**Automated pharmacy kiosk with delivery robot**

**Who and why**
- Pharmacies, hotels and clinics want medicines on sale day and night without staff.
- The front also sells advertising on a screen.
- Customers collect at a hatch, or a robot based at the kiosk's charging dock delivers.

**Volume and money**
- 100 sets a year.
- Works cost at most US$12,000 a set. Tooling at most US$20,000 in all.
- Our trade is sheet-metal cabinets. We have no milling machine.

**Stock and sale**
- At least 60 product lines and 600 packs.
- Packs up to 120 x 60 x 45 mm and 300 g; five lines up to 120 mm wide. Up to 12 kg on one level.
- Orders up to 3 kg. Some packs hold glass: no free fall over 150 mm.
- One pack at the hatch within 30 s.
- Pickup opening at least 300 x 250 mm. It may press a hand with at most 75 N, and no hand may reach the stock.
- Stock below 25 °C in a shop at 32 °C.

**Site**
- Frontage at most 2,500 mm with the robot docked; height at most 2,400 mm.
- The cabinet passes a doorway 1,000 x 2,100 mm; add-ons may come off.
- The set weighs at most 550 kg empty, and the cabinet can be rolled into place.
- 220 V through an IEC C14 inlet, 900 W running load.
- Stable at a 10° tilt with doors open (IEC 60335-1). Locked doors hold a 300 N pull.
- Restocking from the front only.

**Robot**
- Two separately locked compartments: 10 kg in the one the kiosk fills, 20 kg in the one staff fill.
- 0.8 m/s on level floors uneven by up to 10 mm, through 600 mm gaps.
- Six hours on a charge.
- A stop button that survives a 100 N blow.

The designer's answer:

## What the brief loads

Glass packs rule out a long drop, and 60 lines need many small, cheap dispensers. The lift carries its platform and 3 kg. The robot weighs 48 kg and may carry 30 kg, so its drive moves 78 kg. One opening to the customer and one to the robot must never expose the stock.

## Getting a glass pack out whole

| Choice | Taken | Rejected, and why |
|---|---|---|
| Dispensing | A motor-driven spiral per lane | Gravity channels: 25° over 480 mm depth costs 224 mm of height. At the same pitch five levels remain, or 54 lines. A picking gantry needs a gripper for every pack shape and precise axes, which works against the price aim |
| Way down | Lift with a belt platform | Free drop: about 1 m from the top shelf |
| Hatch | Slides down | Sliding up, its edge would reach 1,193 mm, where the door lock sits |
| Robot loading | Flap that folds out as a chute | A fixed chute would stand 268 mm out at knee height |
| Covers | Vacuum forming | 15 injection moulds at an assumed $8,000 each cost $120,000, six times the tooling limit |

Seven shelves of twelve lanes give 84 spirals. Lanes are 70 mm apart and shelves 185 mm. Six shelves have coils of 55 mm pitch, which leave 51 mm between turns. The top one has 30 mm pitch for thin cartons. On the lowest shelf every second divider is left out, so pairs of spirals serve six wide lines. That makes 78 lines and 66 x 8 + 12 x 15 = 708 packs.

Fifteen 300 g packs weigh 44 N. At 0.4 friction, drag at the coil's 28 mm radius plus the push needs about 0.6 N m. The lane motor gives 1.5 N m.

## One lift, two belts, two exits

The platform weighs about 7.5 kg: fence 1.6, beam 0.7, bed 1.6, apron 1.2, belt, rollers and motor 1.3, carriages and fittings 1.1. With 3 kg aboard it needs 10.5 x 9.81 = 103 N plus friction. A worm gearmotor of 3 N m on 24-tooth pulleys of 19.1 mm radius gives 157 N, and its spring brake holds the platform.

Two belts driven by one 12 mm cross shaft keep the platform level. Half the load twists the long side of the shaft by 980 x 877 / (80,000 x 2,036) = 0.005 rad, or 0.1 mm at the belt. Two size 15 rails guide the platform. The right one leads, and wide holes let the left carriage find its own place.

The platform belt hands over to a 400 mm transfer belt across a 6 mm gap. That belt lies behind the hatch and is also the pickup tray. Run on, it feeds the flap.

A steel shutter between store and tray opens only while hatch and flap are shut. Hatch and shutter each have a worm gearmotor and a 52-tooth pinion: 0.65 N m / 0.026 m = 25 N. The hatch panel and rack weigh 14 N, the shutter and rack 7 N.

The empty flap needs 0.306 kg x 9.81 x 0.165 m = 0.5 N m against 1 N m rated. A 300 g pack at its tip brings the holding load to 1.25 N m. The belt must therefore send packs singly.

## Cool stock beside a warm display

The display sits in the main door, so a liner and 15 mm foam separate it from the store and room air rises behind it. Walls have 20 mm foam, back and roof 25 mm. Through about 7 m² at 7 K some 86 W leaks in (0.035 W/m K assumed). A bought refrigeration cassette stands on the floor. It draws condenser air from below and blows it out at the back.

## A robot that keeps its wheels down

Two 140 mm hub motors sit between four castors. Rigid wheels could lift off an uneven floor, so each has a sprung arm with 95 x sin 9° = 15 mm travel each way. The spring presses with 73 N at 130 mm from the pivot; the wheel is at 95 mm, so it gets 100 N. Fully dropped it still gets 60 N. Rolling 78 kg takes about 15 N. The motors give 2 x 5 / 0.07 = 143 N.

The upper deck is 4 mm aluminium on four pillars. With 20 kg in the middle of a 280 mm span, a 190 mm strip sees 27 MPa.

## What a cabinet shop can make, and what it can't

| Pieces | Material | Process and what it asks |
|---|---|---|
| Carcass, doors, signs | DC01 steel, mostly 1.2 to 2 mm | Laser, fold, weld, powder-coat; open corners |
| Base beams, hinge plates | S235, 8 and 6 mm | Laser, drill |
| Shelves, posts, runners | Galvanised steel | Laser and fold; no coating afterwards |
| Conveyor sides, robot decks | Aluminium 6061 | Laser, drill, anodise; flat plates |
| Hatch and shutter guides, rack pad, contact block | Acetal | Sawn from profile, strip or bar; no milling |
| Lane hubs, 8,400 a year | Acetal | The one injection mould; drafted sockets |
| Robot covers, dock shell | ABS, 3 mm | Vacuum-formed, trimmed; bonded ribs |
| Bumper quarters | PETG | Printed |
| Brows, pod, scoop, service cap | PA12 | Sintered |
| Racks, pinions, belt clamps, lock cam | Steel, brass | Teeth, blind slots and ramp need an outside shop, still to be found |

Displays, motors, rails, castors, battery, lidar and power supplies are bought.

## Wires that move, and wires that must not be swapped

Each shelf has its own socket and a 650 mm bight that follows it out. The platform's cable hangs in a loop, and the door looms pass near the hinges. Bus plugs have 2.0 mm pitch and sensor plugs 2.5 mm, so sensor power cannot reach the bus. Both door switches lie in the motor contactor's coil circuit: an open door stops every drive in the kiosk.

## Building it, then reaching it

1. Weld and coat the carcass; fit castors and foam.
2. Fit transfer belt and shutter.
3. Slide both rack sides in from behind, then the cooling cassette.
4. Fit lift head, loaded shelves, lift belts and platform.
5. Hang the doors; rivet on the backs with the electrics.
6. Screw on header and dock. Build the robot upward, tier by tier.

For restocking, the column door opens first, then the main door; with the lift down, each shelf draws out 300 mm. Electrics face the column door.

## Check against the brief

| Target | Verdict |
|---|---|
| 60 lines, 600 packs | Met: 78 and 708 |
| Pack sizes | Widths met: lanes at least 65 mm, six lines at least 135 mm. Feeding the thickest packs through the coils is to be tested |
| 12 kg a level | Calculated for a shelf in place: with about 12 kg of shelf and fittings, the front edge sags about 2 mm. Drawn out, to be tested |
| 3 kg order | Met: 103 N plus friction against 157 N |
| Fall of 150 mm | Met for a pack's lower edge: 119 mm to the platform, 124 mm from chute to robot. Tall packs that topple are to be tested. Missed for rejected packs, which drop about 240 mm from their slide into an empty bin. A 100 mm foam floor in the bin must bring that to 140 mm; it takes nearly half the depth |
| 30 s | Met by calculation from the top shelf: lift 6 s, lane 2.4 s, belts 5.5 s, shutter 2.8 s and hatch 2.9 s make about 20 s plus acceleration |
| Opening | Met: 350 x 285 mm |
| 75 N on a hand | Met at stall: 1.3 N m / 0.026 m = 50 N, plus 14 N panel weight when opening, is 64 N. The running motor's momentum as a hand stops it comes on top and is to be measured; past 75 N the hatch must run slower |
| No reach to stock | Shutter and interlock provided; reach past them to be tested |
| 25 °C | To be tested |
| Frontage, height | Met: 2,229 and 2,180 mm |
| Doorway | Met: 896 mm deep with keys, 1,921 mm high without header |
| 550 kg, rollable | Met: estimated 452 kg, on six castors |
| 220 V, C14, 900 W | Met: cooling 350, display 90, charger 146 and lift 100 make 686 W; with lights, electronics and supply losses it is about 800 W in steady running. As the lift starts with cooling and charger on, it is briefly about 1,010 W, or 1,010 / 220 = 4.6 A through the 10 A inlet |
| 10° tilt | To be tested; estimate 13° |
| 300 N pull | To be tested; lock cam about 130 MPa |
| Front restocking | Met: both doors are at the front, and each shelf draws out 300 mm through the main one |
| Robot payloads, locks | Deck calculated; whole robot to be tested. Each door leaf has its own bolt |
| 0.8 m/s, 10 mm floor, 600 mm gap | Speed and gap met: 655°/s at 70 mm radius, 462 mm wide. The drive wheels follow 15 mm, but small castors on a 10 mm step are to be tested. From rest the sum fails at a step met squarely: the two leading castors carry (78 x 9.81 - 252) / 4 = 128 N each and together need 286 N to climb, but the drive wheels, pressed down by 2 x (100 + 26) = 252 N of spring and own weight, grip with 151 N (0.6 assumed). At 70 mm radius the drive wheels themselves need √(70² - 60²) / 60 = 0.6 to climb it, all the grip assumed. Larger castors, larger drive wheels and stronger arm springs must be worked out together |
| Six hours | To be tested: 512 Wh at an assumed 50 W gives 10 h |
| 100 N blow | To be tested |
| Cost and tooling | Not costed; vacuum forming, folded sheet and simple lane motors serve them. The parts list, the forming moulds and the hub mould must be priced against both limits before release |

Hazard I don't accept:
- The robot's castors stand only 364 x 266 mm apart under a tall body. They must stand wider, on a broader base that still passes 600 mm; how wide is to be worked out for a sideways push, empty and with only the upper bay loaded, and with the stronger arm springs, which take weight off the castors.

Trade-offs I accept:
- The robot has no mechanical brake and creeps on a ramp. The brief asks for level floors, where its shorted motor windings stop it; the manual must bar ramps.
- Leaving the dock and turning to the port takes about 1.45 m of clear floor beside the cabinet.
- The condenser needs an air gap behind the cabinet.

Open points, none of them in the model that follows:
- The robot's stance, castors, drive wheels and arm springs hold up its release.
- The flap's holding load of 1.25 N m passes its motor's 1 N m rating, though not its 2 N m peak. It needs a stronger gearmotor, or a rest under the unfolded flap, before the kiosk is released.
- The bin's foam floor can follow, before the first set ships.

design.py (build123d, millimetres) builds the pieces and their assembly, and ends with product, the parts list, where each made piece names the folder of its shop programs. Part 1 of 7:

FILE: design.py
"""Smart pharmacy kiosk: a spiral-lane cabinet with lift, belts and pickup hatch, its charging dock and its delivery robot."""
import functools
import math

from build123d import *


# ---- Cabinet. Its panels share one origin: the floor under the front left corner.
WIDTH, SPLIT, TOP = 1530, 1075, 1910
DEPTH = 850
FLOOR, PLINTH_H = 110, 30
SKIN, THIN, STOUT = 1.2, 1.5, 2  # sheet gauges
FRONT, BACK, CEILING = 55, DEPTH - SKIN, TOP - SKIN  # the carcass behind the doors
WALL_FLANGE, FOAM, WALL_FOAM, DOOR_FOAM = 28, 25, 20, 15
CLINCH_HOLE, SMALL_CLINCH_HOLE, LEAD_D = 6.4, 5.4, 16  # for self-clinching nuts M5 and M4, and for a small cable bush
BEAM_T, BEAM_W, BEAM_Y = 8, 128, (70, 780)
BEAM_Z = FLOOR - STOUT - BEAM_T
CASTOR_X, CASTOR_BOLTS, CASTOR_TRAIL, CASTOR_D, CASTOR_TURN = (135, 820, 1346), 70, 42, 63, 215
FOOT_X, FOOT_Y = (40, 1025, 1473), 30
FOOT_H = 133
PASSAGES = [(84, 266, 578, 752), (96, 256, 347, 530)]  # y and z of the partition's openings for orders and for rejects
CURTAIN, CURTAIN_T, CURTAIN_AT = (164, 196), 0.5, (176, 454)
REJECT_X, REJECT_Z, REJECT_SLOPE = 1047, 374, 40  # the upper edge of the slide to the reject bin
GASKET_T, VENT_Z = 7, 230  # the free height of the seals: they are pressed to 5
LOOM_HOLES, LOOM_D = [(800, 1760), (86, 980), (800, 440)], 40  # y and z in the partition
BACK_SEAM, BACK_FOOT, RIVET_HOLE = 1059, 84, 4.1
RIVET_X, RIVET_Z, EDGE_RIVET_X = (14, 1052, 1066, 1516), range(170, TOP, 240), range(100, WIDTH, 290)
COOLER_AT, COOLER_HOLES, COOLER_INTAKE_Y = (538, 622), (560, 400), 595
INLET_AT, DOCK_LEAD = (1420, 300), (480, 270)

# ---- Doors
DOOR_D, DOOR_GAP, DOOR_Z, DOOR_SWING = 50, 4, (113, 1906), 100
PIVOT_X, PIVOT_Y, PIVOT_BLOCK_T, HINGE_T = (16, WIDTH - 16), 25, 8, 6
HINGE_FLANGE = 48  # a door's depth on its hinge side
STAY_ARMS, STAY_Y, STAY_Z, STAY_T, STAY_POST_D = (200, 110), (72, 122), 148, 4, 20  # x from each pivot, y of the door's pin and the post's
FASCIA_D = 12
MAIN_FASCIA = [(74, 212), (850, 212), (1015, 290), (1015, 1806), (182, 1806), (74, 1705)]
COLUMN_FASCIA = [(1094, 330), (1518, 538), (1518, 1918), (1094, 1918)]
MAIN_LINE, COLUMN_LINE, LINE_W = [(99, 233), (844, 233), (982, 299)], [(1132, 372), (1480, 545)], 12
DISPLAY_AT, DISPLAY, DISPLAY_IMAGE, DISPLAY_VESA = (547, 1104), (611, 1081), (605, 1075), 400
COLUMN_X = 1305
TOUCH_AT, TOUCH, TOUCH_IMAGE, TOUCH_BODY, TOUCH_VESA = (COLUMN_X, 1488), (310, 522), (268, 476), (294, 504), 100
SCREEN_BACK = 30
STIFFENER_Z, LINER_SCREW_X, LINER_LOOM = (STAY_Z + 14, 1800), (70, 380, 690, 1000), (60, 1850)
CLEAT_Z, CLEAT_SCREW = range(330, 1500, 385), 36
SPEAKER_AT, GRILLE_PITCH, SPEAKER_EARS = [(COLUMN_X + s * 88, 1824) for s in (-1, 1)], (10, 8), 124
LOCK_AT, LOCK_PLATE, LOCK_OFFSET = (1167, 1177), (90, 38), 8
KEEPER_Y, LOCK_BAR_T, CAM_T, CAM_WASHER_T = FRONT + SKIN - STOUT, 3, 5, 1.2
CAM_W, CAM_EDGE, CAM_RAMP = 26, 2.5, 8  # its leading edge rises at this angle
READER_AT, READER = (1282, 1172), (57, 48)
PINHOLE_AT = (751, 1705)
RECESS_Z, RECESS, RECESS_BACK, RECESS_D = 216, (156, 104), 54, 47
DOOR_SWITCH_X, DOOR_SWITCH_Z, TONGUE_Z = 1094, (1050, 1105), (330, 1750)

# ---- Pickup hatch
HATCH_AT, HATCH, RING, RING_W, HATCH_TRAVEL = (COLUMN_X, 756), (350, 285), (390, 330), 16, 290
PANEL_Y, PANEL_T, PANEL_W, PANEL_Z = 4.2, 8, 392, (602, 903)
GUIDE_D, GUIDE_Z, GUIDE_STUD_X, GUIDE_STUD_Z = 22, (255, 915), 204, (300, 510, 700, 890)
CARRIER_Y = SKIN + GUIDE_D
MODULE, PINION_TEETH, PINION_W, PINION_HUB, PINION_L = 1, 52, 8, 20, 18
RACK_X, RACK, RACK_Z, RACK_SCREW_Z = 1487, 10, (552, 902), (562, 727, 892)
PINION_Y, PINION_Z = PANEL_Y + PANEL_T + RACK - MODULE + MODULE * PINION_TEETH / 2, 570
HATCH_MOTOR_X, HATCH_SWITCH_Z = 1468, (272, 896)  # they see the rack when open and when shut
LIGHT_CURTAIN, LIGHT_CURTAIN_Z = (HATCH[0], 22, 34), 940

# ---- Shutter between the store and the pickup bin
SHUTTER_Y, SHUTTER_W, SHUTTER_Z, SHUTTER_GAP, SHUTTER_TRAVEL = 176, 175, (614, 790), 4, 140
SHUTTER_GUIDE_Y, SHUTTER_GUIDE_Z, SHUTTER_GUIDE_L, SHUTTER_GUIDE_SCREWS = 100, 800, 264, (-115, 0, 115)
SHUTTER_RACK_Z, SHUTTER_RACK_SCREW_Z, SHUTTER_PINION_Z = (640, 980), (655, 715, 775), 965
RACK_PAD_Y, RACK_PAD_Z, RACK_PAD_STUDS = (155, 185), (950, 1014), [(162, z) for z in (990, 1006)]  # the shut rack slides in under the studs

# ---- Signs
HEADER_X, HEADER_Y, HEADER_Z, HEADER_R = (10, 1528), (45, 110), (TOP + HINGE_T, 2099), 55
HEADER_SCREWS = [(x, 130) for x in (50, 130, WIDTH - 130, WIDTH - 50)]
SIGN = [(171, 1917), (1017, 1917), (1017, 2108), (970, 2180), (118, 2180), (73, 2114)]
HEADER_LEAD, SIGN_LEAD = (1200, 85), (960, 1990)  # through the roof, and on into the main sign
SIGN_RIM, FACE_T = 24, 3
SMALL_SIGN = [(1043, 1931), (1504, 1931), (1504, 2074, 34), (1043, 2074)]

# ---- Shelves and lanes
BAY_X = 538  # middle of the cooled room
SHELVES, SHELF_Z, SHELF_PITCH, SLOT_PITCH = 7, 515, 185, 37
SHELF_W, SHELF_D, SHELF_Y, SHELF_SIDE, SHELF_BACK, SHELF_TRAVEL = 856, 480, 270, 30, 90, 300
LANES, LANE_PITCH, LANE_Z = 12, 70, 35
WIRE, SPIRAL_R, TAIL, TAIL_R = 4, 28, 14, 6
COARSE, FINE = (55, 8.2), (30, 15)  # pitch and turns: both end at the shelf's edge
FINE_SHELVES, WIDE_SHELVES = 1, 1  # the top shelf takes blister cartons; on the lowest, pairs of spirals carry cartons up to 135 wide
HUB_SEAT, SPIRAL_SEAT, HUB_L, HUB_WALL = 6, 28, 26, 2  # the first two from the back of the shelf
HUB_SOCKET, HUB_GRIP, HUB_DRAFT = 18, 8, 0.6  # each socket grips over a straight length and is drafted beyond it
DIVIDER_TABS, DIVIDER_T, DIVIDER_SLOT_Z, OUTER_DIVIDER_X = (60, 400), 1, 68, 416.5
RUNNER_FRONT, RUNNER_W, RUNNER_HOLE_Y, RUNNER_HOLE_Z = 280, 12, (346, 746), 35
MAGNET, MAGNET_AT, SHELF_STOP_X = (10, 4.5), (13, 17), 8  # x from the post
POST_X, POST_Y, UPRIGHT_Y, POST_FLANGE = (430, 506), 320.2, 775, 40  # x from the middle of the room
POST_SCREW_X, POST_SCREW_Y = (453, 483), 24

# ---- Lift
BELT_TOP, LIFT_LOW, LIFT_TRAVEL = 612, 390, 1250
RAIL_X, RAIL_Z, RAIL_L, RAIL_PITCH, RAIL_HOLES = 454, 290, 1310, 60, 22
NUT_BAR_T = 5
CARRIAGE_H, CARRIAGE_HOLES, CARRIAGE_Z, CARRIAGE_THREAD, CARRIAGE_PLATE_T = 28, 26, BELT_TOP - 70, 5, 4  # HGH15CA
LIFT_BELT_X, LIFT_BELT_W, LIFT_BELT_R = 490, 15, (18.55, 20)
PULLEY_TEETH, PULLEY_PITCH, PULLEY_OD = 24, 5, 37.05  # HTD 5M
PILLOW_H, PILLOW_BOLTS = 30.2, 95  # UCP201
SHAFT_D, SHAFT_L, SHAFT_Y, SHAFT_Z, IDLER_Z = 12, 1016, POST_Y - PILLOW_H, 1810, 200
SHAFT_PINS, SHAFT_BORE, SHAFT_CHAMFER, IDLER_WASHER_T = (-504, 373, 504), 12.02, 0.5, 1.6  # bores 12 H7
MOTOR_PLATE_T, GEARBOX_HOLES, MOTOR_PLATE_SCREWS = 4, 50, [(346, SHAFT_Z + s * 25) for s in (-1, 1)]
BUFFER_Z, LIMIT_X, LIMIT_Z, PROBE_Z = (277, 1613), 476.5, (305, 1585), 1690
CLAMP, CLAMP_HOLES, PAD_T, CLAMP_T = (32, 56), (23, 36), 10, 4
TOOTH_SLOT, CLAMP_TEETH = (20, 3, 2.2), 6

# ---- Belt conveyors: origin in the middle of the drive roller, the idler toward -x
ROLLER_D, ROLLER_L, CROWN, BELT_T, BELT_W = 25, 152, 0.2, 1.5, 148
SIDE_Y, SIDE_T, CONVEYOR_Y = 77, 5, 178
PLATFORM_L, PLATFORM_X, TRANSFER_L, TRANSFER_X = 900, 128, 400, 1462
TROUGH_H, APRON_FLARE = 100, 4  # the platform's walls above its belt
ROLLER_Z = BELT_TOP - BELT_T - ROLLER_D / 2
BEARING, BEARING_BORE = (8, 16, 5), 15.99  # 688, in a seat 16 M7
ROLLER_BORE, ROLLER_SOCKET, CROWN_L, AXLE_THREAD = 14, 19, 30, 9
AXLE_D, MOTOR_SHAFT, MOTOR_SHAFT_L, ROLLER_SCREW = 10, 8, 22, 10
WORM_HOLES = [(x, y) for x in (-35, 13) for y in (-15, 15)]
TRANSFER_SCREWS, TRANSFER_EYE, PLATFORM_EYE, EYE_Z = [(x, 55) for x in (-340, -200, -60)], -90, -850, 28
SPACER_L = POST_Y - CARRIAGE_H - (CONVEYOR_Y + SIDE_Y + SIDE_T)
BIN_Y, BIN_Z = CONVEYOR_Y + SIDE_Y + SIDE_T, (480, 925)

# ---- Side port
PORT_Y, PORT_Z, TROUGH_Z, FLAP_X, FLAP_Z, FLAP_SWING = (96, 258), (554, 916), (520, 690), 1511, 568, 125
TUBE_D, TUBE_WALL, TUBE_SOCKET, TUBE_SCREW = 12, 3.5, (6, 13), 6  # the flap and the robot's leaves turn on the same tube
FLAP_L, FLAP_TAIL, FLAP_REACH, FLAP_RIM, PORT_SCREWS = 157.5, 41, 345, 22, [(y, 500) for y in (130, 226)]

# ---- Electrics: x and z on the plate, then length, width and height
PLATE_Y, PLATE_X, PLATE_Z = BACK - 22, (1090, 1498), (950, 1800)
PLATE_STUDS = [(x, z) for x in (1099, 1489) for z in (1000, 1750)]
UNITS = {"Kiosk computer": (1294, 1700, 200, 130, 45), "Lift driver": (1205, 1370, 118, 75, 34), "Motor contactor": (1335, 1370, 45, 75, 60),
         "Circuit breaker": (1420, 1370, 36, 85, 70), "Mains filter": (1405, 1040, 70, 50, 30), "Fuse block": (1422, 1270, 56, 60, 50), "Earth bar": (1340, 968, 80, 20, 16)}
EARTH_AT = {"Electrical plate": (1440, 980), "Partition": (700, 900), "Column back": (1400, 920), "Main back": (900, 380), "Column door": (1440, 1100), "Main door": (130, 1650),
            "Dock plate": (50, 110)}
MOTOR_SUPPLY_AT, LOGIC_SUPPLY_AT = (1260, 1200), (1220, 1040)
MOTOR_SUPPLY_HOLES, LOGIC_SUPPLY_HOLES = [(x, y) for x in (-75, 75) for y in (-25, 25)], [(-39, 0), (39, 0)]
BOARD, BOARD_T, STANDOFF = (160, 120), 1.6, 10
BOARD_FIXINGS = [(x, y) for x in (-75, 75) for y in (-55, 55)] + [(10, 5)]
MOTION_BOARD_AT, LANE_BOARD_AT = (1385, 1530), (1205, 1530)
MOTION_PLUGS = {"J1": (-60, -41), **{f"J{n}": (-27 + 22 * k, -50) for k, n in enumerate((2, 3, 4, 5, 15))}, "J6": (-68, 16), **{f"J{7 + k}": (-45 + 15 * k, 52) for k in range(8)}}
LANE_PLUGS = {"J1": MOTION_PLUGS["J1"], "J2": MOTION_PLUGS["J6"], **{f"J{3 + k}": (62, -39 + 13 * k) for k in range(SHELVES)}, "J10": (-45, 52)}

# ---- Dock: origin on the floor at the cabinet's right wall
DOCK_W, DOCK_PROFILE = 240, [(-10, 3), (120, 10, 10), (95, 300, 10), (-10, 372)]
DOCK_SCREWS, CONTACT_Z, CHARGER = [(y, 93) for y in (-135, 135)], (50, 78), (150, 70, 42)
DOCK_DRAFT, DOCK_TAB_X, DOCK_TAB_Z, BEACON_Z = 0.06, 16, (140, 280), 110
CONTACT_L, CONTACT_BLOCK, CONTACT_BLOCK_SCREWS = 55, (30, 50), [(y, 64) for y in (-9, 9)]

# ---- Robot: origin on the floor between the wheels, x forward
ROBOT_AT = (1951, 480, 0)
COVER, BOND = 3, 0.15  # wall and glue line of the covers
BODY_ROWS = [(0, -268, 268, 227), (100, -268, 268, 227), (200, -268, 268, 227), (300, -267, 265, 227), (430, -264, 259, 225), (570, -259, 251, 222),
             (740, -251, 237, 215), (850, -242, 224, 208), (915, -235, 206, 200), (970, -226, 176, 191), (1100, -200, 90, 171)]  # z, rear, front, half width
NECK_ROWS = [(850, -219, 186), (1100, -122, 169)]  # z, rear, half width
SHOULDER_Z, SHOULDER_H = 860, 44
SKIRT_Z, SLOT_Z, WAIST_Z, BAND_Z, NECK_Z, BROW_Z = 64, (214, 248), 570, 597, 851, 940
REAR_SEAM, SLOT_END, LOWER_SEAM, UPPER_SEAM, SEAM, LEAF_GAP = -198, -56, 102, 84, 1, 5
HEAD_SLOPE, HEAD_Z, HALO_H, HALO_END, CHEEK = 19, 1013, 20, 8, 142  # the last two along the slope
CROWN_AT, CROWN_SLOPE, CROWN_SIZE, HEAD_IMAGE = (28, 0, 42), 7, (142, 150), (130, 205)
BUMPER_Z, BUMPER_RAMP, BUMPER_POSTS = (34, 63, 98), (132, 188), [(244, 40), (112, 204)]
BASE_Z, BASE_T = 92, 4
BASE_LEADS = [(12, -98), (12, 98), (-245, 0), (240, 0)]  # to the wheels, the charging strips and the bumper's sensors
WHEEL_D, WHEEL_W, TRACK = 140, 45, 370
ARM_Y, ARM_W, ARM_H, ARM_PIVOT, ARM_SPRING, ARM_STOP, ARM_SWING = 145, 25, 25, 95, -35, 114, 9  # a wheel rises or drops by 15
HUB_AXLE, HUB_FLATS, TORQUE_PLATE_T, TORQUE_SCREWS = 14, 10, 5, [(-19, 0), (19, 0)]
ARM_BLOCK, ARM_BLOCK_SCREWS = (40, 20, 35), (-13, 13)
BRIDGE_X, BRIDGE_Z, BRIDGE_HALF, BRIDGE_FEET, BRIDGE_T = -9, 152.5, 53, 66, 3
SPRING_OD, SPRING_WIRE, SPRING_COILS, SPRING_FREE, SPRING_BUFFER_H = 28, 2.3, 10, 121, 25
SPRING_L = BRIDGE_Z - WHEEL_D / 2 - ARM_H / 2
SWIVELS, SWIVEL_BOLTS, SWIVEL_TRAIL, SWIVEL_D = [(x, y) for x in (-182, 182) for y in (-133, 133)], 38, 20, 60
PILLARS, PILLAR_D = [(x, s * y) for x, y in ((-222, 100), (-138, 182), (110, 20)) for s in (-1, 1)], 16
BATTERY_X, BATTERY, STRAP_FEET, STRAP_Y = -94, (180, 170, 100), 106, 0
STRAP_GAP, BATTERY_PAD_T, MAIN_SWITCH_UP = 2, 3, 28  # the switch lies under the service cap, above its middle
LIDAR_X, LIDAR_Z, LIDAR_HOLES, LIDAR_FEET = 190, 180, 44, 62
DRIVER_X, DRIVER = 60, (130, 64, 32)
DECK_T, DECK_Z, BAY_H, ROOF_T = 4, (252, 584), 263, 3  # tops of the cargo decks
BAY_REAR, BAY_FRONT, BAY_Y = -185, 55, 167
BAY_SCREWS = [(x, s * 179) for x in (-110, 30) for s in (-1, 1)]
TIER_POSTS = [(x, s * 140) for x in (-150, 40) for s in (-1, 1)]
TIER_POST_L = DECK_Z[1] - DECK_T - DECK_Z[0] - BAY_H - ROOF_T
LEAF_AXIS, LEAF_TUBE_L, LEAF_ARM_Z, LEAF_ARM_T = (150, 162), 260, (40, 243), 8
BOLT_AT, BOLT_D, BOLT_OUT, BOLT_STROKE, BOLT_CASE = (185, 30), 8, 27.5, 10, (26, 40)
LEAF_MOTOR_HOLES = [(x, y) for x in (-24, 9) for y in (-9, 9)]
RIB_T, SIDE_RIB_Z, REAR_RIB_Z, SIDE_RIB_X, REAR_RIB_Y = 10, 130, (81, 240), (-110, 20), (-90, 90)  # above each deck
COVER_SCREW_TURN = 146
HEAD_SCREWS, NOSE_SCREWS = [(x, s * 149) for x in (-150, 20) for s in (-1, 1)], [(236, -90), (236, 90)]
ROBOT_COMPUTER_AT, ROBOT_COMPUTER, ROBOT_BOARD_AT = (-55, -72), (120, 100, 38), (-55, 72)
RISER_AT, CAMERA_LEAD_Z = (-206, 0), 958  # the loom's way up behind the bays
VOICE_Z = 959  # the middle of the voice holes, with the loudspeaker behind them
SONAR_TURNS, SONAR_Z, STOP_Z, SERVICE_Z = (-29, -23, 23, 29), 160, 1008, 352
NOSE_NOTCH, SCOOP_X, LOW_CAMERA_AT, LOW_CAMERA = [(32, SLOT_Z[0]), (54, 190, 10), (124, 190, 10), (140, SLOT_Z[0])], 232, (88, 201), (44, 11)
TOP_CAMERA_X, TOP_CAMERA_Z, TOP_CAMERA_D = -94, 1107, 30
EYE_TURN, EYE_HEIGHT, EDGE_H, EDGE_LEAD_Z = 18, 53, 8, 40  # the bumper's sensors

# ======================================================================== features
X, Y, Z = Vector(1, 0, 0), Vector(0, 1, 0), Vector(0, 0, 1)
AXES = {"X": X, "Y": Y, "Z": Z}
ADD, CUT, KEEP = Mode.ADD, Mode.SUBTRACT, Mode.INTERSECT
THREAD_PITCH = {3: 0.5, 4: 0.7, 5: 0.8, 6: 1, 8: 1.25, 10: 1.5, 16: 2}


def across(axis, level):
    """The sketch plane square to an axis. Its coordinates are (y, z), (x, z) or (x, y)."""
    return {"X": Plane.YZ.offset(level), "Y": Plane.XZ.offset(-level), "Z": Plane.XY.offset(level)}[axis]


def on(axis, level, points):
    return [across(axis, level).from_local_coords(tuple(p)) for p in points]


def at(point, way=Z, x=None):
    return Plane(origin=point, z_dir=way, x_dir=x).location


def span(u0, u1, v0, v1, r=0):
    return [(u0, v0, r), (u1, v0, r), (u1, v1, r), (u0, v1, r)]


def window(centre, size, r=0, play=0):
    return span(centre[0] - size[0] / 2 - play, centre[0] + size[0] / 2 + play, centre[1] - size[1] / 2 - play, centre[1] + size[1] / 2 + play, r)


def square(centre, a, b=None):
    """A pattern of four points."""
    return [(centre[0] + i * a / 2, centre[1] + k * (b or a) / 2) for i in (-1, 1) for k in (-1, 1)]


def both_sides(half):
    """An outline from its half at positive v."""
    return half + [(p[0], -p[1], *p[2:]) for p in reversed(half)]


def either_side(corners):
    """An outline and its mirror image in u."""
    return [[(s * c[0], *c[1:]) for c in corners] for s in (-1, 1)]


def beside(path, gap, closed=False):
    """The line that runs a gap to the left of a path; inside it, if it is closed and runs anticlockwise."""
    points, out = [Vector(*p[:2]) for p in path], []
    for k, p in enumerate(points):
        before = p - points[k - 1] if k or closed else points[1] - p
        after = points[(k + 1) % len(points)] - p if k < len(points) - 1 or closed else before
        m, n = Z.cross(before.normalized()), Z.cross(after.normalized())
        q = p + (m + n) * (gap / (1 + m.dot(n)))
        out.append((q.X, q.Y, *(r and max(r - gap, 1) for r in path[k][2:])))
    return out


def outline(corners):
    """A face from corners (u, v) or (u, v, radius)."""
    points, stops = [Vector(*c[:2]) for c in corners], []
    for k, (p, c) in enumerate(zip(points, corners)):
        a, b = (points[k - 1] - p).normalized(), (points[(k + 1) % len(points)] - p).normalized()
        r, half = sum(c[2:]), math.radians(a.get_angle(b)) / 2
        stops.append([p + a * (r / math.tan(half)), p + (a + b).normalized() * (r / math.sin(half) - r), p + b * (r / math.tan(half))] if r else [p])
    edges = []
    for here, ahead in zip(stops, stops[1:] + stops[:1]):
        if len(here) == 3:
            edges.append(Edge.make_three_point_arc(*here))
        if (ahead[0] - here[-1]).length > 1e-6:
            edges.append(Edge.make_line(here[-1], ahead[0]))
    return Face(Wire(edges))


def prism(axis, shape, start, end, mode=ADD):
    """Extrudes corners or a sketch along an axis."""
    extrude(across(axis, start) * (outline(shape) if isinstance(shape, list) else shape), amount=end - start, dir=AXES[axis], mode=mode)


def turned(profile, mode=ADD):
    """Revolves (radius, z) corners about z."""
    revolve(Plane.XZ * outline(profile), Axis.Z, mode=mode)


def rounds(axis, points, d, start, end, mode=ADD):
    add([Solid.make_cylinder(d / 2, abs(end - start), Plane(p, z_dir=AXES[axis])) for p in on(axis, min(start, end), points)], mode=mode)


def holes(axis, points, d, start, end):
    rounds(axis, points, d, start, end, CUT)


def blind(points, way, d, depth, tapped=False):
    """Blind holes with the drill's point; under a thread the core runs on for three pitches."""
    pitch = THREAD_PITCH[d] if tapped else 0
    r, end = (d - pitch) / 2, depth + 3 * pitch
    wall = [(d / 2, depth), (r, depth)] if tapped else []
    bit = Solid.revolve(Plane.XZ * outline([(0, 0), (d / 2, 0), *wall, (r, end), (0, end + 0.6 * r)]), 360, Axis.Z)
    add([at(p, way) * bit for p in points], mode=CUT)


def slots(axis, centre, size, pitch, count, start, end):
    """A field of air slots."""
    with BuildSketch() as field:
        with Locations(centre), GridLocations(*pitch, *count):
            Rectangle(*size)
    prism(axis, field.sketch, start, end, CUT)


def folded(path, t):
    """The section of a sheet that lies to the left of a path, bent at an inside radius of one thickness."""
    near, far = [path[0]], beside(path, t)
    for k in range(1, len(path) - 1):
        a, b, c = (Vector(*p[:2]) for p in path[k - 1:k + 2])
        left, r = (b - a).cross(c - b).Z > 0, sum(path[k][2:]) or t
        near.append((*path[k][:2], r + t * left))
        far[k] = (*far[k][:2], r + t * (not left))
    return near + [path[-1]] + far[::-1]


def hat(half, height, foot, t):
    """The section of a bridge: half its inside width, its inside height, and how far out its feet end."""
    return folded([(-foot, 0), (-half, 0), (-half, height), (half, height), (half, 0), (foot, 0)], t)


def pan(axis, corners, face, depth, t, first_gap=0.5):
    """A sheet with a flange on each edge, open at the corners. A negative depth folds against the axis; a sharp first corner needs a gap for the punch."""
    way, flat = math.copysign(1, depth), beside(corners, 2 * t, True)
    prism(axis, flat, face, face + way * t)
    points, up = on(axis, face, [p[:2] for p in flat]), AXES[axis] * way
    for a, b, gap in zip(points, points[1:] + points[:1], [first_gap] + [0.5] * len(points)):
        along = (b - a).normalized()
        inward = across(axis, face).z_dir.cross(along)
        section = Plane(a + along * gap - inward * 2 * t, inward, inward.cross(up)) * outline(folded([(0, abs(depth)), (0, 0), (3 * t, 0)], t))
        extrude(section, amount=(b - a).length - gap - 0.5, dir=along)


def socket_tube(length, screw_z):
    """A thick-walled tube, reamed at both ends, with a set screw for a motor's flat."""
    with BuildPart() as tube:
        turned(span(TUBE_D / 2 - TUBE_WALL, TUBE_D / 2, 0, length))
        for z, way in ((0, Z), (length, -Z)):
            blind([(0, 0, z)], way, *TUBE_SOCKET)
        holes("X", [(0, screw_z)], 3, -TUBE_D, 0)
    return tube.part


def mirrored(part, plane):
    with BuildPart() as twin:
        mirror(part, about=plane)
    return twin.part


def ribbon(path, width):
    return beside(path, -width / 2) + beside(path, width / 2)[::-1]


def hexagon(flats):
    return [(flats / math.sqrt(3) * math.cos(k * math.pi / 3), flats / math.sqrt(3) * math.sin(k * math.pi / 3)) for k in range(6)]


# ======================================================================== standard parts
HEADS = {"ISO4762": {3: 5.5, 4: 7, 5: 8.5, 6: 10, 8: 13, 10: 16}, "ISO7380": {3: 5.7, 4: 7.6, 5: 9.5, 6: 10.5}}
KEYS = {"ISO4762": {3: 2.5, 4: 3, 5: 4, 6: 5, 8: 6, 10: 8}, "ISO7380": {3: 2, 4: 2.5, 5: 3, 6: 4}}
NUTS = {"ISO4032 M4": (7, 3.2), "ISO4032 M5": (8, 4.7), "ISO4032 M6": (10, 5.2), "ISO4032 M10": (16, 8.4), "ISO4035 M8x1": (13, 4), "ISO4035 M16": (24, 8)}


@functools.cache
def make_standard(name):
    kind, size = name.split()
    d, length = ([float(v) for v in size.lstrip("M").split("x")] + [0])[:2]
    with BuildPart() as part:
        if name in NUTS:
            prism("Z", hexagon(NUTS[name][0]), 0, NUTS[name][1])
            Hole(d / 2)
        elif kind in HEADS:
            r, h = HEADS[kind][d] / 2, d if kind == "ISO4762" else 0.55 * d
            crown = [(r, h)] if kind == "ISO4762" else [(r, 0.2 * h), (0.8 * r, 0.6 * h), (0.45 * r, h)]
            turned([(0, -length), (d / 2, -length), (d / 2, 0), (r, 0), *crown, (0, h)])
            prism("Z", hexagon(KEYS[kind][d]), 0.4 * h, h, CUT)
        elif kind == "ISO10642":
            turned([(0, -length), (d / 2, -length), (d / 2, -0.62 * d), (1.12 * d, 0), (0, 0)])
            prism("Z", hexagon(KEYS["ISO7380"][d]), -0.45 * d, 0, CUT)
        elif kind == "TAPPING":
            turned([(0, -length), (0.1 * d, -length), (d / 2, 0.8 * d - length), (d / 2, 0), (0.95 * d, 0), (0.95 * d, 0.48 * d), (0.6 * d, 0.8 * d), (0, 0.8 * d)])
            for size in ((d, 0.9), (0.9, d)):
                prism("Z", window((0, 0), size), 0.4 * d, d, CUT)
        elif kind == "ISO4026":
            rounds("Z", [(0, 0)], d, -length, 0)
            prism("Z", hexagon(d / 2), -0.4 * min(d, length), 0, CUT)
        elif kind == "CLINCH":
            shank, body = {4: (SMALL_CLINCH_HOLE, 7.9), 5: (CLINCH_HOLE, 8.7)}[d]
            turned([(d / 2, -0.9), (shank / 2, -0.9), (shank / 2, 0), (body / 2, 0), (body / 2, 2), (d / 2, 2)])
        elif kind == "STANDOFF":
            turned(span(d / 2, 2.1, 0, length))
        else:  # studs and dowel pins
            rounds("Z", [(0, 0)], d, 0, length)
    return part.part


def make_bush(bore, outside, length, flange, flange_t):
    """The flange lies on z = 0, the sleeve runs to -z."""
    with BuildPart() as bush:
        turned([(bore / 2 + 0.02, flange_t - length), (outside / 2, flange_t - length), (outside / 2, 0), (flange / 2, 0), (flange / 2, flange_t), (bore / 2 + 0.02, flange_t)])
    return bush.part


def make_washer(bore, outside, t):
    with BuildPart() as washer:
        turned(span(bore / 2, outside / 2, 0, t))
    return washer.part


def make_blind_rivet(grip):
    """A dome head rivet of 4 as it is set, in one piece with the stub of its mandrel"""
    with BuildPart() as rivet:
        turned([(0, -grip - 5.6), (1.8, -grip - 5.6), (2.9, -grip - 1.6), (2.7, -grip), (2, -grip), (2, 0), (4.2, 0), (4.2, 0.6), (2.7, 1.4), (1.2, 1.7), (1.2, 0.5), (0, 0.5)])
    return rivet.part


def make_shoulder_screw(d, length, thread, thread_l, head=0.7):
    """The shoulder seats on z = 0; the head's height counts in diameters."""
    top = length + head * d
    with BuildPart() as screw:
        turned([(0, -thread_l), (thread / 2, -thread_l), (thread / 2, 0), (d / 2 - 0.02, 0), (d / 2 - 0.02, length), (0.8 * d, length), (0.8 * d, top), (0, top)])
        prism("Z", hexagon(d / 2), top - 0.35 * d, top, CUT)
    return screw.part


def make_bearing_inner():
    with BuildPart() as ring:
        turned(span(BEARING[0] / 2, 5.3, 0, BEARING[2]))
    return ring.part


def make_bearing_outer():
    with BuildPart() as ring:
        turned(span(5.35, BEARING[1] / 2, 0, BEARING[2]))
    return ring.part


@functools.cache
def make_worm_motor():
    """Gearbox 58 x 40: it seats on z = 0, its motor lies at -x."""
    with BuildPart() as motor:
        prism("Z", span(-40, 18, -20, 20, 3), -33, 0)
        rounds("X", [(0, -17)], 31.5, -97, -40)
        holes("Z", WORM_HOLES, 4, -7, 0)
        holes("Z", [(0, 0)], MOTOR_SHAFT + 0.05, -20, 0)
    return motor.part


@functools.cache
def make_motor_shaft(d, inside, out, flat):
    """An output shaft with its flat toward -x."""
    with BuildPart() as shaft:
        rounds("Z", [(0, 0)], d - 0.02, -inside, out)
        prism("Z", span(-d, flat - d / 2, -d, d), 5, out, CUT)
    return shaft.part


@functools.cache
def make_barrel_sensor(length):
    """M8 x 1; its face lies on z = 0 and looks toward -z."""
    with BuildPart() as sensor:
        turned([(0, 0), (4, 0), (4, length), (2.5, length), (2, length + 5), (0, length + 5)])
    return sensor.part


def ears(length):
    return [(s * (length / 2 + 7), 0) for s in (-1, 1)]


def make_unit(length, width, height, fins=0):
    """An electrical unit in its case, with two fixing ears and a step for its terminals along -y."""
    with BuildPart() as unit:
        prism("Z", window((0, 0), (length + 26, 0.6 * width), 3), 0, 2)
        prism("Z", window((0, 0), (length, width), 2), 0, height)
        prism("Z", span(4 - length / 2, length / 2 - 4, -width / 2, 10 - width / 2), height / 2, height, CUT)
        holes("Z", ears(length), 4.5, 0, 2)
        if fins:
            with Locations((0, 7, height)), GridLocations(length / (fins + 1), 0, fins, 1):
                Box(length / (fins + 1) / 2, width - 14, 12, mode=CUT)
    return unit.part


def make_supply(length, width, fixings):
    with BuildPart() as supply:
        prism("Z", window((0, 0), (length, width)), 0, 30)
        prism("Z", span(length / 2 - 17, length / 2, 2 - width / 2, width / 2), 16, 30, CUT)
        holes("Z", fixings, 4, 0, 5)
        with Locations((-10, 0, 30)), GridLocations(10, 0, int(length / 14), 1):
            Box(4, width - 30, 2, mode=CUT)
    return supply.part


def make_camera():
    """Its flange seats on z = 0; the lens looks toward -z."""
    with BuildPart() as camera:
        prism("Z", window((0, 0), (56, 20), 3), 0, 2)
        prism("Z", window((0, 0), (30, 30), 3), 0, 22)
        rounds("Z", [(0, 0)], 14, -8, 0)
        holes("Z", ears(30), 4.5, 0, 2)
    return camera.part


def make_grommet(d=LOOM_D, t=SKIN):
    with BuildPart() as grommet:
        r = d / 2
        turned([(r - 3, -2), (r + 3, -2), (r + 3, 0), (r, 0), (r, t), (r + 0.6, t), (r - 1, t + 3), (r - 3, t + 3)])
    return grommet.part


def make_carton(size=(150, 70, 26)):
    with BuildPart() as carton:
        Box(*size, align=(Align.CENTER, Align.CENTER, Align.MIN))
    return carton.part


def board_posts(centre):
    return [(centre[0] + x, centre[1] + y) for x, y in BOARD_FIXINGS]


def bare_board():
    with BuildPart() as board:
        with BuildSketch():
            Rectangle(*BOARD)
            with Locations(*BOARD_FIXINGS):
                Circle(1.6, mode=CUT)
        extrude(amount=BOARD_T)
    return board.part


def make_motion_board():
    return bare_board()


def make_lane_board():
    return bare_board()


# ======================================================================== cabinet: base and carcass
MAIN_X, COLUMN_SPAN = (0, SPLIT - DOOR_GAP / 2), (SPLIT + DOOR_GAP / 2, WIDTH)
PARTITION_X = SPLIT - 1
PIVOTS = [(x, PIVOT_Y) for x in PIVOT_X]
POST_SCREWS = [(BAY_X + s * x, y) for s in (-1, 1) for x in POST_SCREW_X for y in (POST_Y + POST_SCREW_Y, UPRIGHT_Y - POST_SCREW_Y)]
FLOOR_SCREWS = POST_SCREWS + square(COOLER_AT, *COOLER_HOLES)
STAY_POSTS = [(x + s * arm, STAY_Y[1]) for x, s, arm in zip(PIVOT_X, (1, -1), STAY_ARMS)]
BACK_RIVETS = [[(x, z) for z in RIVET_Z] for x in RIVET_X]
PLINTH_RIVETS = [[(x, BACK_FOOT + 10) for x in EDGE_RIVET_X if x0 < x < x1] for x0, x1 in (MAIN_X, COLUMN_SPAN)]
ROOF_RIVETS = [(x, BACK - 13) for x, _ in PLINTH_RIVETS[0]]
FEET = [(x, y + FOOT_Y) for y in BEAM_Y for x in FOOT_X]
SHUTTER_SCREWS = [(SHUTTER_Y + s * SHUTTER_GUIDE_Y, SHUTTER_GUIDE_Z + z) for s in (-1, 1) for z in SHUTTER_GUIDE_SCREWS]
CAMERA_SCREWS = [(COLUMN_X + x, CONVEYOR_Y) for x, _ in ears(30)]
DOCK_FIXINGS = [(ROBOT_AT[1] + y, z) for y, z in DOCK_SCREWS]


def plinth(x0, x1, rivets):
    """The studs of the levelling feet pass through it."""
    pan("Z", span(x0, x1, 0, BACK), FLOOR, -PLINTH_H, STOUT)
    holes("Z", [p for p in FEET if x0 < p[0] < x1], 18, FLOOR - STOUT, FLOOR)
    holes("Y", rivets, RIVET_HOLE, BACK - STOUT, BACK)


def make_main_plinth():
    with BuildPart() as part:
        plinth(0, SPLIT, PLINTH_RIVETS[0])
        holes("Z", PIVOTS[:1], 16.5, FLOOR - STOUT, FLOOR)
        holes("Z", STAY_POSTS[:1], 9, FLOOR - STOUT, FLOOR)
        holes("Z", FLOOR_SCREWS, CLINCH_HOLE, FLOOR - STOUT, FLOOR)
        slots("Z", (COOLER_AT[0], COOLER_INTAKE_Y), (60, 8), (70, 16), (6, 13), FLOOR - STOUT, FLOOR)  # the condenser's intake
    return part.part


def make_column_plinth():
    with BuildPart() as part:
        plinth(SPLIT, WIDTH, PLINTH_RIVETS[1])
        holes("Z", PIVOTS[1:], 16.5, FLOOR - STOUT, FLOOR)
        holes("Z", STAY_POSTS[1:], 9, FLOOR - STOUT, FLOOR)
        holes("Y", [(COLUMN_X + s * 124, 93) for s in (-1, 1)], 5.5, 0, STOUT)
        holes("X", DOCK_FIXINGS, CLINCH_HOLE, WIDTH - STOUT, WIDTH)
    return part.part


def base_beam(x0, x1):
    """It takes castors, feet, a door's lower bush and the post of its stay."""
    here = lambda points: [p for p in points if x0 < p[0] < x1]
    with BuildPart() as part:
        prism("Z", span(x0 + 5, x1 - 5, -BEAM_W / 2, BEAM_W / 2, 3), 0, BEAM_T)
        holes("Z", here(p for x in CASTOR_X for p in square((x, 0), CASTOR_BOLTS)), 8, 0, BEAM_T)
        holes("Z", here((x, FOOT_Y) for x in FOOT_X), 16, 0, BEAM_T)
        holes("Z", here((x, y - BEAM_Y[0]) for x, y in PIVOTS), 16, 0, BEAM_T)
        holes("Z", here((x, y - BEAM_Y[0]) for x, y in STAY_POSTS), 9, 0, BEAM_T)
        if x0 < BAY_X:  # room for the floor's nuts
            holes("Z", [(x, y - BEAM_Y[1]) for x, y in FLOOR_SCREWS if y > BEAM_Y[1] - BEAM_W / 2], 11, 0, BEAM_T)
    return part.part


def make_main_beam():
    return base_beam(*MAIN_X)


def make_column_beam():
    return base_beam(*COLUMN_SPAN)


def make_castor_body():
    """A levelling castor: the wheel trails at +x, the jack stands in front of it."""
    axle = (CASTOR_TRAIL, CASTOR_D / 2 - BEAM_Z)
    with BuildPart() as part:
        rounds("Z", [(0, 0)], 74, -30, -5.05)
        rounds("Z", [(-22, 0)], 64, -78, -26)
        prism("Y", [(-10, -78), (axle[0] + 14, axle[1] - 16, 12), (axle[0] + 6, -26, 10), (-10, -26)], -23, 23)
        holes("Y", [axle], CASTOR_D + 5, -15.2, 15.2)
        prism("Y", span(-60, -12, -60, -38), -40, 40, CUT)
        holes("Z", [(-22, 0)], 54, -60, -38)
        holes("Z", [(-22, 0)], 12, -78, -60)
        holes("Z", [(0, 0)], 20.1, -15.1, 0)
        rounds("Y", [axle], 8, -25, 25)
    return part.part


def make_castor_jack():
    with BuildPart() as part:
        turned([(0, -88), (22, -88), (22, -79), (6, -79), (6, -58), (26, -58), (26, -40), (0, -40)])
        with Locations((0, 0, -49)), PolarLocations(26, 10):
            Cylinder(3, 18, mode=CUT)
    return part.part


def make_levelling_foot():
    with BuildPart() as part:
        turned([(0, 0), (28, 0), (28, 7), (22, 15), (8, 22), (8, FOOT_H), (0, FOOT_H)])
        prism("Z", hexagon(21), 21, 33)
    return part.part


def centre_marks(corners):
    """Notches across the middle of a tall panel's long bends and flange edges. The seam sealer in them and in its corners is left out"""
    for corner in corners:
        prism("Z", window(corner, (6, 6)), (FLOOR + TOP) / 2, (FLOOR + TOP) / 2 + SKIN, CUT)


def side_wall(x, way, rivets):
    pan("X", span(FRONT, BACK, FLOOR, CEILING), x, way * WALL_FLANGE, SKIN)
    holes("Y", rivets, RIVET_HOLE, BACK - SKIN, BACK)
    centre_marks(span(x, x + way * WALL_FLANGE, FRONT, BACK))


def make_left_wall():
    with BuildPart() as part:
        side_wall(0, 1, BACK_RIVETS[0])
    return part.part


def make_partition():
    with BuildPart() as part:
        side_wall(PARTITION_X, -1, BACK_RIVETS[1] + BACK_RIVETS[2])
        for passage in PASSAGES:
            prism("X", span(*passage, 5), PARTITION_X - SKIN, PARTITION_X, CUT)
        holes("X", [EARTH_AT["Partition"], *RACK_PAD_STUDS], 4, PARTITION_X - SKIN, PARTITION_X)
        holes("X", LOOM_HOLES, LOOM_D, PARTITION_X - SKIN, PARTITION_X)
        holes("X", SHUTTER_SCREWS, 4.5, PARTITION_X - SKIN, PARTITION_X)
    return part.part


def make_right_wall():
    with BuildPart() as part:
        side_wall(WIDTH, -1, BACK_RIVETS[3])
        prism("X", span(*PORT_Y, *PORT_Z, 1), WIDTH - SKIN, WIDTH, CUT)
        prism("Y", span(WIDTH - WALL_FLANGE, WIDTH - WALL_FLANGE / 2, *BIN_Z), FRONT, FRONT + SKIN, CUT)  # lets the transfer conveyor and the side port in
        holes("X", PORT_SCREWS, 5.5, WIDTH - SKIN, WIDTH)
        holes("X", [DOCK_LEAD], LEAD_D, WIDTH - SKIN, WIDTH)
    return part.part


def make_roof():
    with BuildPart() as part:
        prism("Z", span(0, WIDTH, FRONT + 3, DEPTH), CEILING, TOP)
        for x0, x1 in ((WALL_FLANGE + 1, PARTITION_X - WALL_FLANGE - 1), (SPLIT, WIDTH - WALL_FLANGE - 1)):
            prism("X", folded([(FRONT + 10, TOP), (FRONT, TOP), (FRONT, TOP - WALL_FLANGE)], SKIN), x0, x1)
        holes("Z", POST_SCREWS, 5.5, CEILING, TOP)
        holes("Z", [HEADER_LEAD], LEAD_D, CEILING, TOP)
        holes("Z", ROOF_RIVETS, RIVET_HOLE, CEILING, TOP)
    return part.part


def make_threshold():
    with BuildPart() as part:
        prism("X", folded([(0, WALL_FLANGE), (0, 0), (WALL_FLANGE, 0)], SKIN), 0, PARTITION_X - 2 * WALL_FLANGE - 2)
    return part.part


def vents(centre, columns, rows):
    slots("Y", centre, (60, 8), (70, 16), (columns, rows), 0, SKIN)


def make_main_back():
    """It is riveted along all four edges, so that the store opens only by the key."""
    with BuildPart() as part:
        prism("Y", span(0, BACK_SEAM - 0.25, BACK_FOOT, CEILING - 4), 0, SKIN)
        prism("X", folded([(SKIN, CEILING - 10), (SKIN, CEILING), (-23, CEILING)], SKIN), WALL_FLANGE + 2, PARTITION_X - WALL_FLANGE - 2)
        holes("Y", BACK_RIVETS[0] + BACK_RIVETS[1] + PLINTH_RIVETS[0], RIVET_HOLE, 0, SKIN)
        holes("Z", [(x, y - BACK) for x, y in ROOF_RIVETS], RIVET_HOLE, CEILING - SKIN, CEILING)
        holes("Y", [EARTH_AT["Main back"]], 4, 0, SKIN)
        vents((BAY_X, VENT_Z), 7, 11)
    return part.part


def make_column_back():
    with BuildPart() as part:
        prism("Y", span(BACK_SEAM + 0.25, WIDTH, BACK_FOOT, CEILING), 0, SKIN)
        holes("Y", BACK_RIVETS[2] + BACK_RIVETS[3] + PLINTH_RIVETS[1], RIVET_HOLE, 0, SKIN)
        prism("Y", window(INLET_AT, (27.5, 47.5), 1), 0, SKIN, CUT)  # IEC C14 inlet
        holes("Y", [*PLATE_STUDS, EARTH_AT["Column back"]], 4, 0, SKIN)
        for z in (860, 1840):
            vents((COLUMN_X, z), 4, 4)
    return part.part


def make_hinge_plate():
    """Origin on the door's pivot, at mid thickness."""
    with BuildPart() as part:
        prism("Z", [(-13, -23, 8), (143, -23, 4), (143, 125, 4), (-13, 125, 4)], -HINGE_T / 2, HINGE_T / 2)
        Hole(8)
        holes("Z", [(x - PIVOT_X[0], y - PIVOT_Y) for x, y in HEADER_SCREWS[:2]], 5, -HINGE_T, HINGE_T)
    return part.part


def make_lock_keeper():
    with BuildPart() as part:
        prism("Z", folded([(0, 26), (0, 0), (32, 0)], STOUT), 1020, 1220)
        holes("Y", [(DOOR_SWITCH_X - PARTITION_X, z) for z in DOOR_SWITCH_Z], 8, 0, STOUT)
    return part.part


def make_lock_bar():
    """It lies behind the keeper and the right wall's flange; the lock's cam turns down behind it."""
    with BuildPart() as part:
        prism("X", folded([(0, -16), (0, -50), (30, -50)], LOCK_BAR_T), PARTITION_X + 5, WIDTH - 4)
    return part.part


def make_pickup_bin():
    x0, x1 = PARTITION_X, WIDTH - SKIN
    with BuildPart() as part:
        prism("X", folded([(FRONT + 5, BIN_Z[1]), (BIN_Y, BIN_Z[1]), (BIN_Y, BIN_Z[0])], STOUT), x0 + 5, x1 - 5)
        prism("Z", folded([(x0, BIN_Y + 30), (x0, BIN_Y), (x1, BIN_Y), (x1, BIN_Y + 30)], STOUT), BIN_Z[0], BIN_Z[1] - 6)
        prism("Y", span(x0 - 10, x0 + 18, SHUTTER_GUIDE_Z - SHUTTER_GUIDE_L / 2 - 4, TOP), 0, DEPTH, CUT)  # shutter
        prism("Y", span(TRANSFER_X - 24, TRANSFER_X + 55, ROLLER_Z - 102, ROLLER_Z + 22, 4), BIN_Y, BIN_Y + STOUT, CUT)  # belt motor
        holes("Y", [(TRANSFER_X + x, ROLLER_Z + z) for x, z in TRANSFER_SCREWS], CLINCH_HOLE, BIN_Y, BIN_Y + STOUT)
        holes("Y", [(TRANSFER_X + x, ROLLER_Z + z) for x, z in bed_screws(TRANSFER_L)], 11, BIN_Y, BIN_Y + STOUT)
        prism("Y", window((TRANSFER_X + TRANSFER_EYE + 15, ROLLER_Z + EYE_Z), (50, 20), 8), BIN_Y, BIN_Y + STOUT, CUT)
        holes("Z", [(COLUMN_X, CONVEYOR_Y)], 15, BIN_Z[1], BIN_Z[1] + STOUT)
        holes("Z", CAMERA_SCREWS, SMALL_CLINCH_HOLE, BIN_Z[1], BIN_Z[1] + STOUT)
    return part.part


def wall_foam():
    """It stops short of the rivets' blind ends."""
    prism("X", span(FRONT + 3, BACK - 11, FLOOR + 3, CEILING - 3), 0, WALL_FOAM)


def make_left_foam():
    with BuildPart() as part:
        wall_foam()
    return part.part

def make_partition_foam():
    with BuildPart() as part:
        wall_foam()
        for passage in PASSAGES:
            prism("X", span(*passage, 5), 0, WALL_FOAM, CUT)
        holes("X", LOOM_HOLES, LOOM_D + 4, 0, WALL_FOAM)
        holes("X", SHUTTER_SCREWS, 15, 0, WALL_FOAM)
    return part.part


def make_back_foam():
    with BuildPart() as part:
        prism("Y", span(-POST_X[1], POST_X[1], 0, CEILING - 423), -FOAM, 0)
    return part.part


def make_roof_foam():
    with BuildPart() as part:
        prism("Z", span(2 - POST_X[0], POST_X[0] - 2, 3, BACK - FOAM - FRONT - 1), -FOAM, 0)
    return part.part


def make_floor_foam():
    """It lies between the posts and round the cooling cassette. x counts from the middle of the room."""
    x, y = COOLER_HOLES[0] / 2 + 12, COOLER_AT[1] - 224
    with BuildPart() as part:
        prism("Z", span(2 - POST_X[0], POST_X[0] - 2, FRONT + WALL_FLANGE + 1, BACK - 4), 0, FOAM)
        prism("Z", span(-x, x, y, DEPTH), 0, FOAM, CUT)
        holes("Z", [(STAY_POSTS[0][0] - BAY_X, STAY_POSTS[0][1])], STAY_POST_D + 4, 0, FOAM)
    return part.part


def make_reject_slide():
    """It takes a carton from under the platform's roller, over the sill and into the bin."""
    x = PARTITION_X + SKIN
    z = REJECT_Z - (x - REJECT_X) * math.tan(math.radians(REJECT_SLOPE))
    with BuildPart() as part:
        prism("Y", folded([(x, z - 18), (x, z), (REJECT_X, REJECT_Z)], SKIN), PASSAGES[1][0] + 2, PASSAGES[1][1] - 2)
    return part.part


def make_curtain():
    """Six strips keep the cool air in and give way to a carton."""
    with BuildPart() as part:
        with BuildSketch(Plane.YZ):
            Rectangle(*CURTAIN)
            with Locations((0, -24)), GridLocations(CURTAIN[0] / 6, 0, 5, 1):
                Rectangle(1.2, CURTAIN[1], mode=CUT)
        extrude(amount=CURTAIN_T)
    return part.part


def make_condenser_gasket():
    """It keeps the condenser's warm air out of the cooled room."""
    with BuildPart() as part:
        with BuildSketch(Plane.XZ):
            Rectangle(520, 220)
            Rectangle(490, 190, mode=CUT)
        extrude(amount=GASKET_T)
    return part.part


def make_cooling_cassette():
    """It draws the room's air in at the front and blows it up behind the shelves; the condenser draws from under the floor and blows out through the back."""
    with BuildPart() as part:
        prism("Z", window((0, 0), (580, 444), 6), 0, 3)
        prism("X", [(-222, 3), (222, 3), (222, 285, 6), (-160, 285, 6), (-222, 220, 6)], -262, 262)
        for x in (-125, 125):
            holes("Z", [(x, 100)], 170, 270, 285)
            rounds("Z", [(x, 100)], 60, 270, 283)
            with Locations((x, 100, 276)), PolarLocations(55, 7):
                Box(54, 4, 12)
        for y in (-222, 222):
            with Locations(*[(0, y, z) for z in range(40, 210, 20)]):
                Box(470, 16, 10, mode=CUT)
        slots("Z", (0, COOLER_INTAKE_Y - COOLER_AT[1]), (420, 12), (0, 16), (1, 13), 0, 8)
        holes("Z", square((0, 0), *COOLER_HOLES), 5.5, 0, 3)
    return part.part


def make_reject_bin():
    with BuildPart() as part:
        prism("Z", window((0, 0), (290, 190), 10), 0, 220)
        prism("Z", window((0, 0), (300, 200), 12), 200, 220)
        prism("Z", window((0, 0), (284, 184), 7), 3, 220, CUT)
    return part.part


# ======================================================================== cabinet: signs
def header_outline(z):
    return [(HEADER_X[0], z), (HEADER_X[1], z), (HEADER_X[1], HEADER_Z[1], HEADER_R), (HEADER_X[0], HEADER_Z[1], HEADER_R)]


def make_header_front():
    y, z = HEADER_Y[0], HEADER_Z[0]
    with BuildPart() as part:
        prism("Y", header_outline(z + 5), y, y + SKIN)
        prism("X", folded([(y, z + 5), (y, z), (145, z)], SKIN), *HEADER_X)
        prism("Y", beside(SMALL_SIGN, 10, True), y, y + SKIN, CUT)
        holes("Y", [SIGN_LEAD], LEAD_D + 4, y, y + SKIN)
        holes("Z", HEADER_SCREWS, 5.5, z, z + SKIN)
        holes("Z", [HEADER_LEAD], LEAD_D, z, z + SKIN)
    return part.part


def make_header_rim():
    (x0, x1), (z0, z1), r = HEADER_X, HEADER_Z, HEADER_R - SKIN
    with BuildPart() as part:
        prism("Y", folded([(x1, z0 + SKIN), (x1, z1, r), (x0, z1, r), (x0, z0 + SKIN)], SKIN), HEADER_Y[0] + SKIN, HEADER_Y[1])
        prism("X", [(HEADER_Y[0], z0), (HEADER_Y[0] + 4, z0), (HEADER_Y[0], z0 + 4)], x0, x1, CUT)
    return part.part


def make_header_back():
    with BuildPart() as part:
        prism("Y", header_outline(HEADER_Z[0] + SKIN), 0, SKIN)
    return part.part


def make_sign_box():
    with BuildPart() as part:
        pan("Y", SIGN, FACE_T, HEADER_Y[0] - FACE_T - SKIN, SKIN)
        prism("Y", beside(SIGN, SIGN_RIM + 10, True), FACE_T, FACE_T + SKIN, CUT)
    return part.part


def make_sign_back():
    with BuildPart() as part:
        prism("Y", SIGN, -SKIN, 0)
        holes("Y", [SIGN_LEAD], LEAD_D, -SKIN, 0)
    return part.part


def make_main_sign_face():
    with BuildPart() as part:
        prism("Y", beside(SIGN, SIGN_RIM, True), 0, FACE_T)
    return part.part


def make_small_sign_face():
    with BuildPart() as part:
        prism("Y", SMALL_SIGN, -FACE_T, 0)
    return part.part


def make_sign_lamp():
    with BuildPart() as part:
        prism("X", [(-9, 0), (9, 0), (9, 9, 6), (-9, 9, 6)], -180, 180)
    return part.part


# ======================================================================== cabinet: doors
GUIDE_STUDS = [(COLUMN_X + s * GUIDE_STUD_X, z) for z in GUIDE_STUD_Z for s in (-1, 1)]
SPEAKER_STUDS = [(x + s * SPEAKER_EARS / 2, z) for x, z in SPEAKER_AT for s in (-1, 1)]
LIGHT_CURTAIN_STUDS = [(COLUMN_X + x, LIGHT_CURTAIN_Z) for x, _ in ears(LIGHT_CURTAIN[0])]
LINER_SCREWS = [(x, z) for x in LINER_SCREW_X for z in STIFFENER_Z] + [(x, z) for x in (CLEAT_SCREW, MAIN_X[1] - CLEAT_SCREW) for z in CLEAT_Z]
LOCK_MIDDLE = (LOCK_AT[0] + LOCK_OFFSET, LOCK_AT[1])
DOOR_MIDDLE, DOOR_INSIDE, DOOR_VENT_X = MAIN_X[1] / 2, MAIN_X[1] - 2 * SKIN, 650
DISPLAY_RAIL_Z = [DISPLAY_AT[1] + s * DISPLAY_VESA / 2 for s in (-1, 1)]
MAIN_LEAD, COLUMN_LEADS = (130, MAIN_LINE[0][1]), [(COLUMN_X, HATCH_AT[1] + RING[1] / 2 - RING_W / 2), (1148, 380)]


def door_pan(sides, hinge_x):
    """The flange on the hinge side is shorter, so that its edge swings clear of the wall."""
    pan("Y", span(*sides, *DOOR_Z), 0, DOOR_D, SKIN)
    prism("Z", span(hinge_x - SKIN, hinge_x + SKIN, HINGE_FLANGE, DOOR_D), *DOOR_Z, CUT)
    centre_marks([(x, y) for x in sides for y in (0, HINGE_FLANGE if x == hinge_x else DOOR_D)])
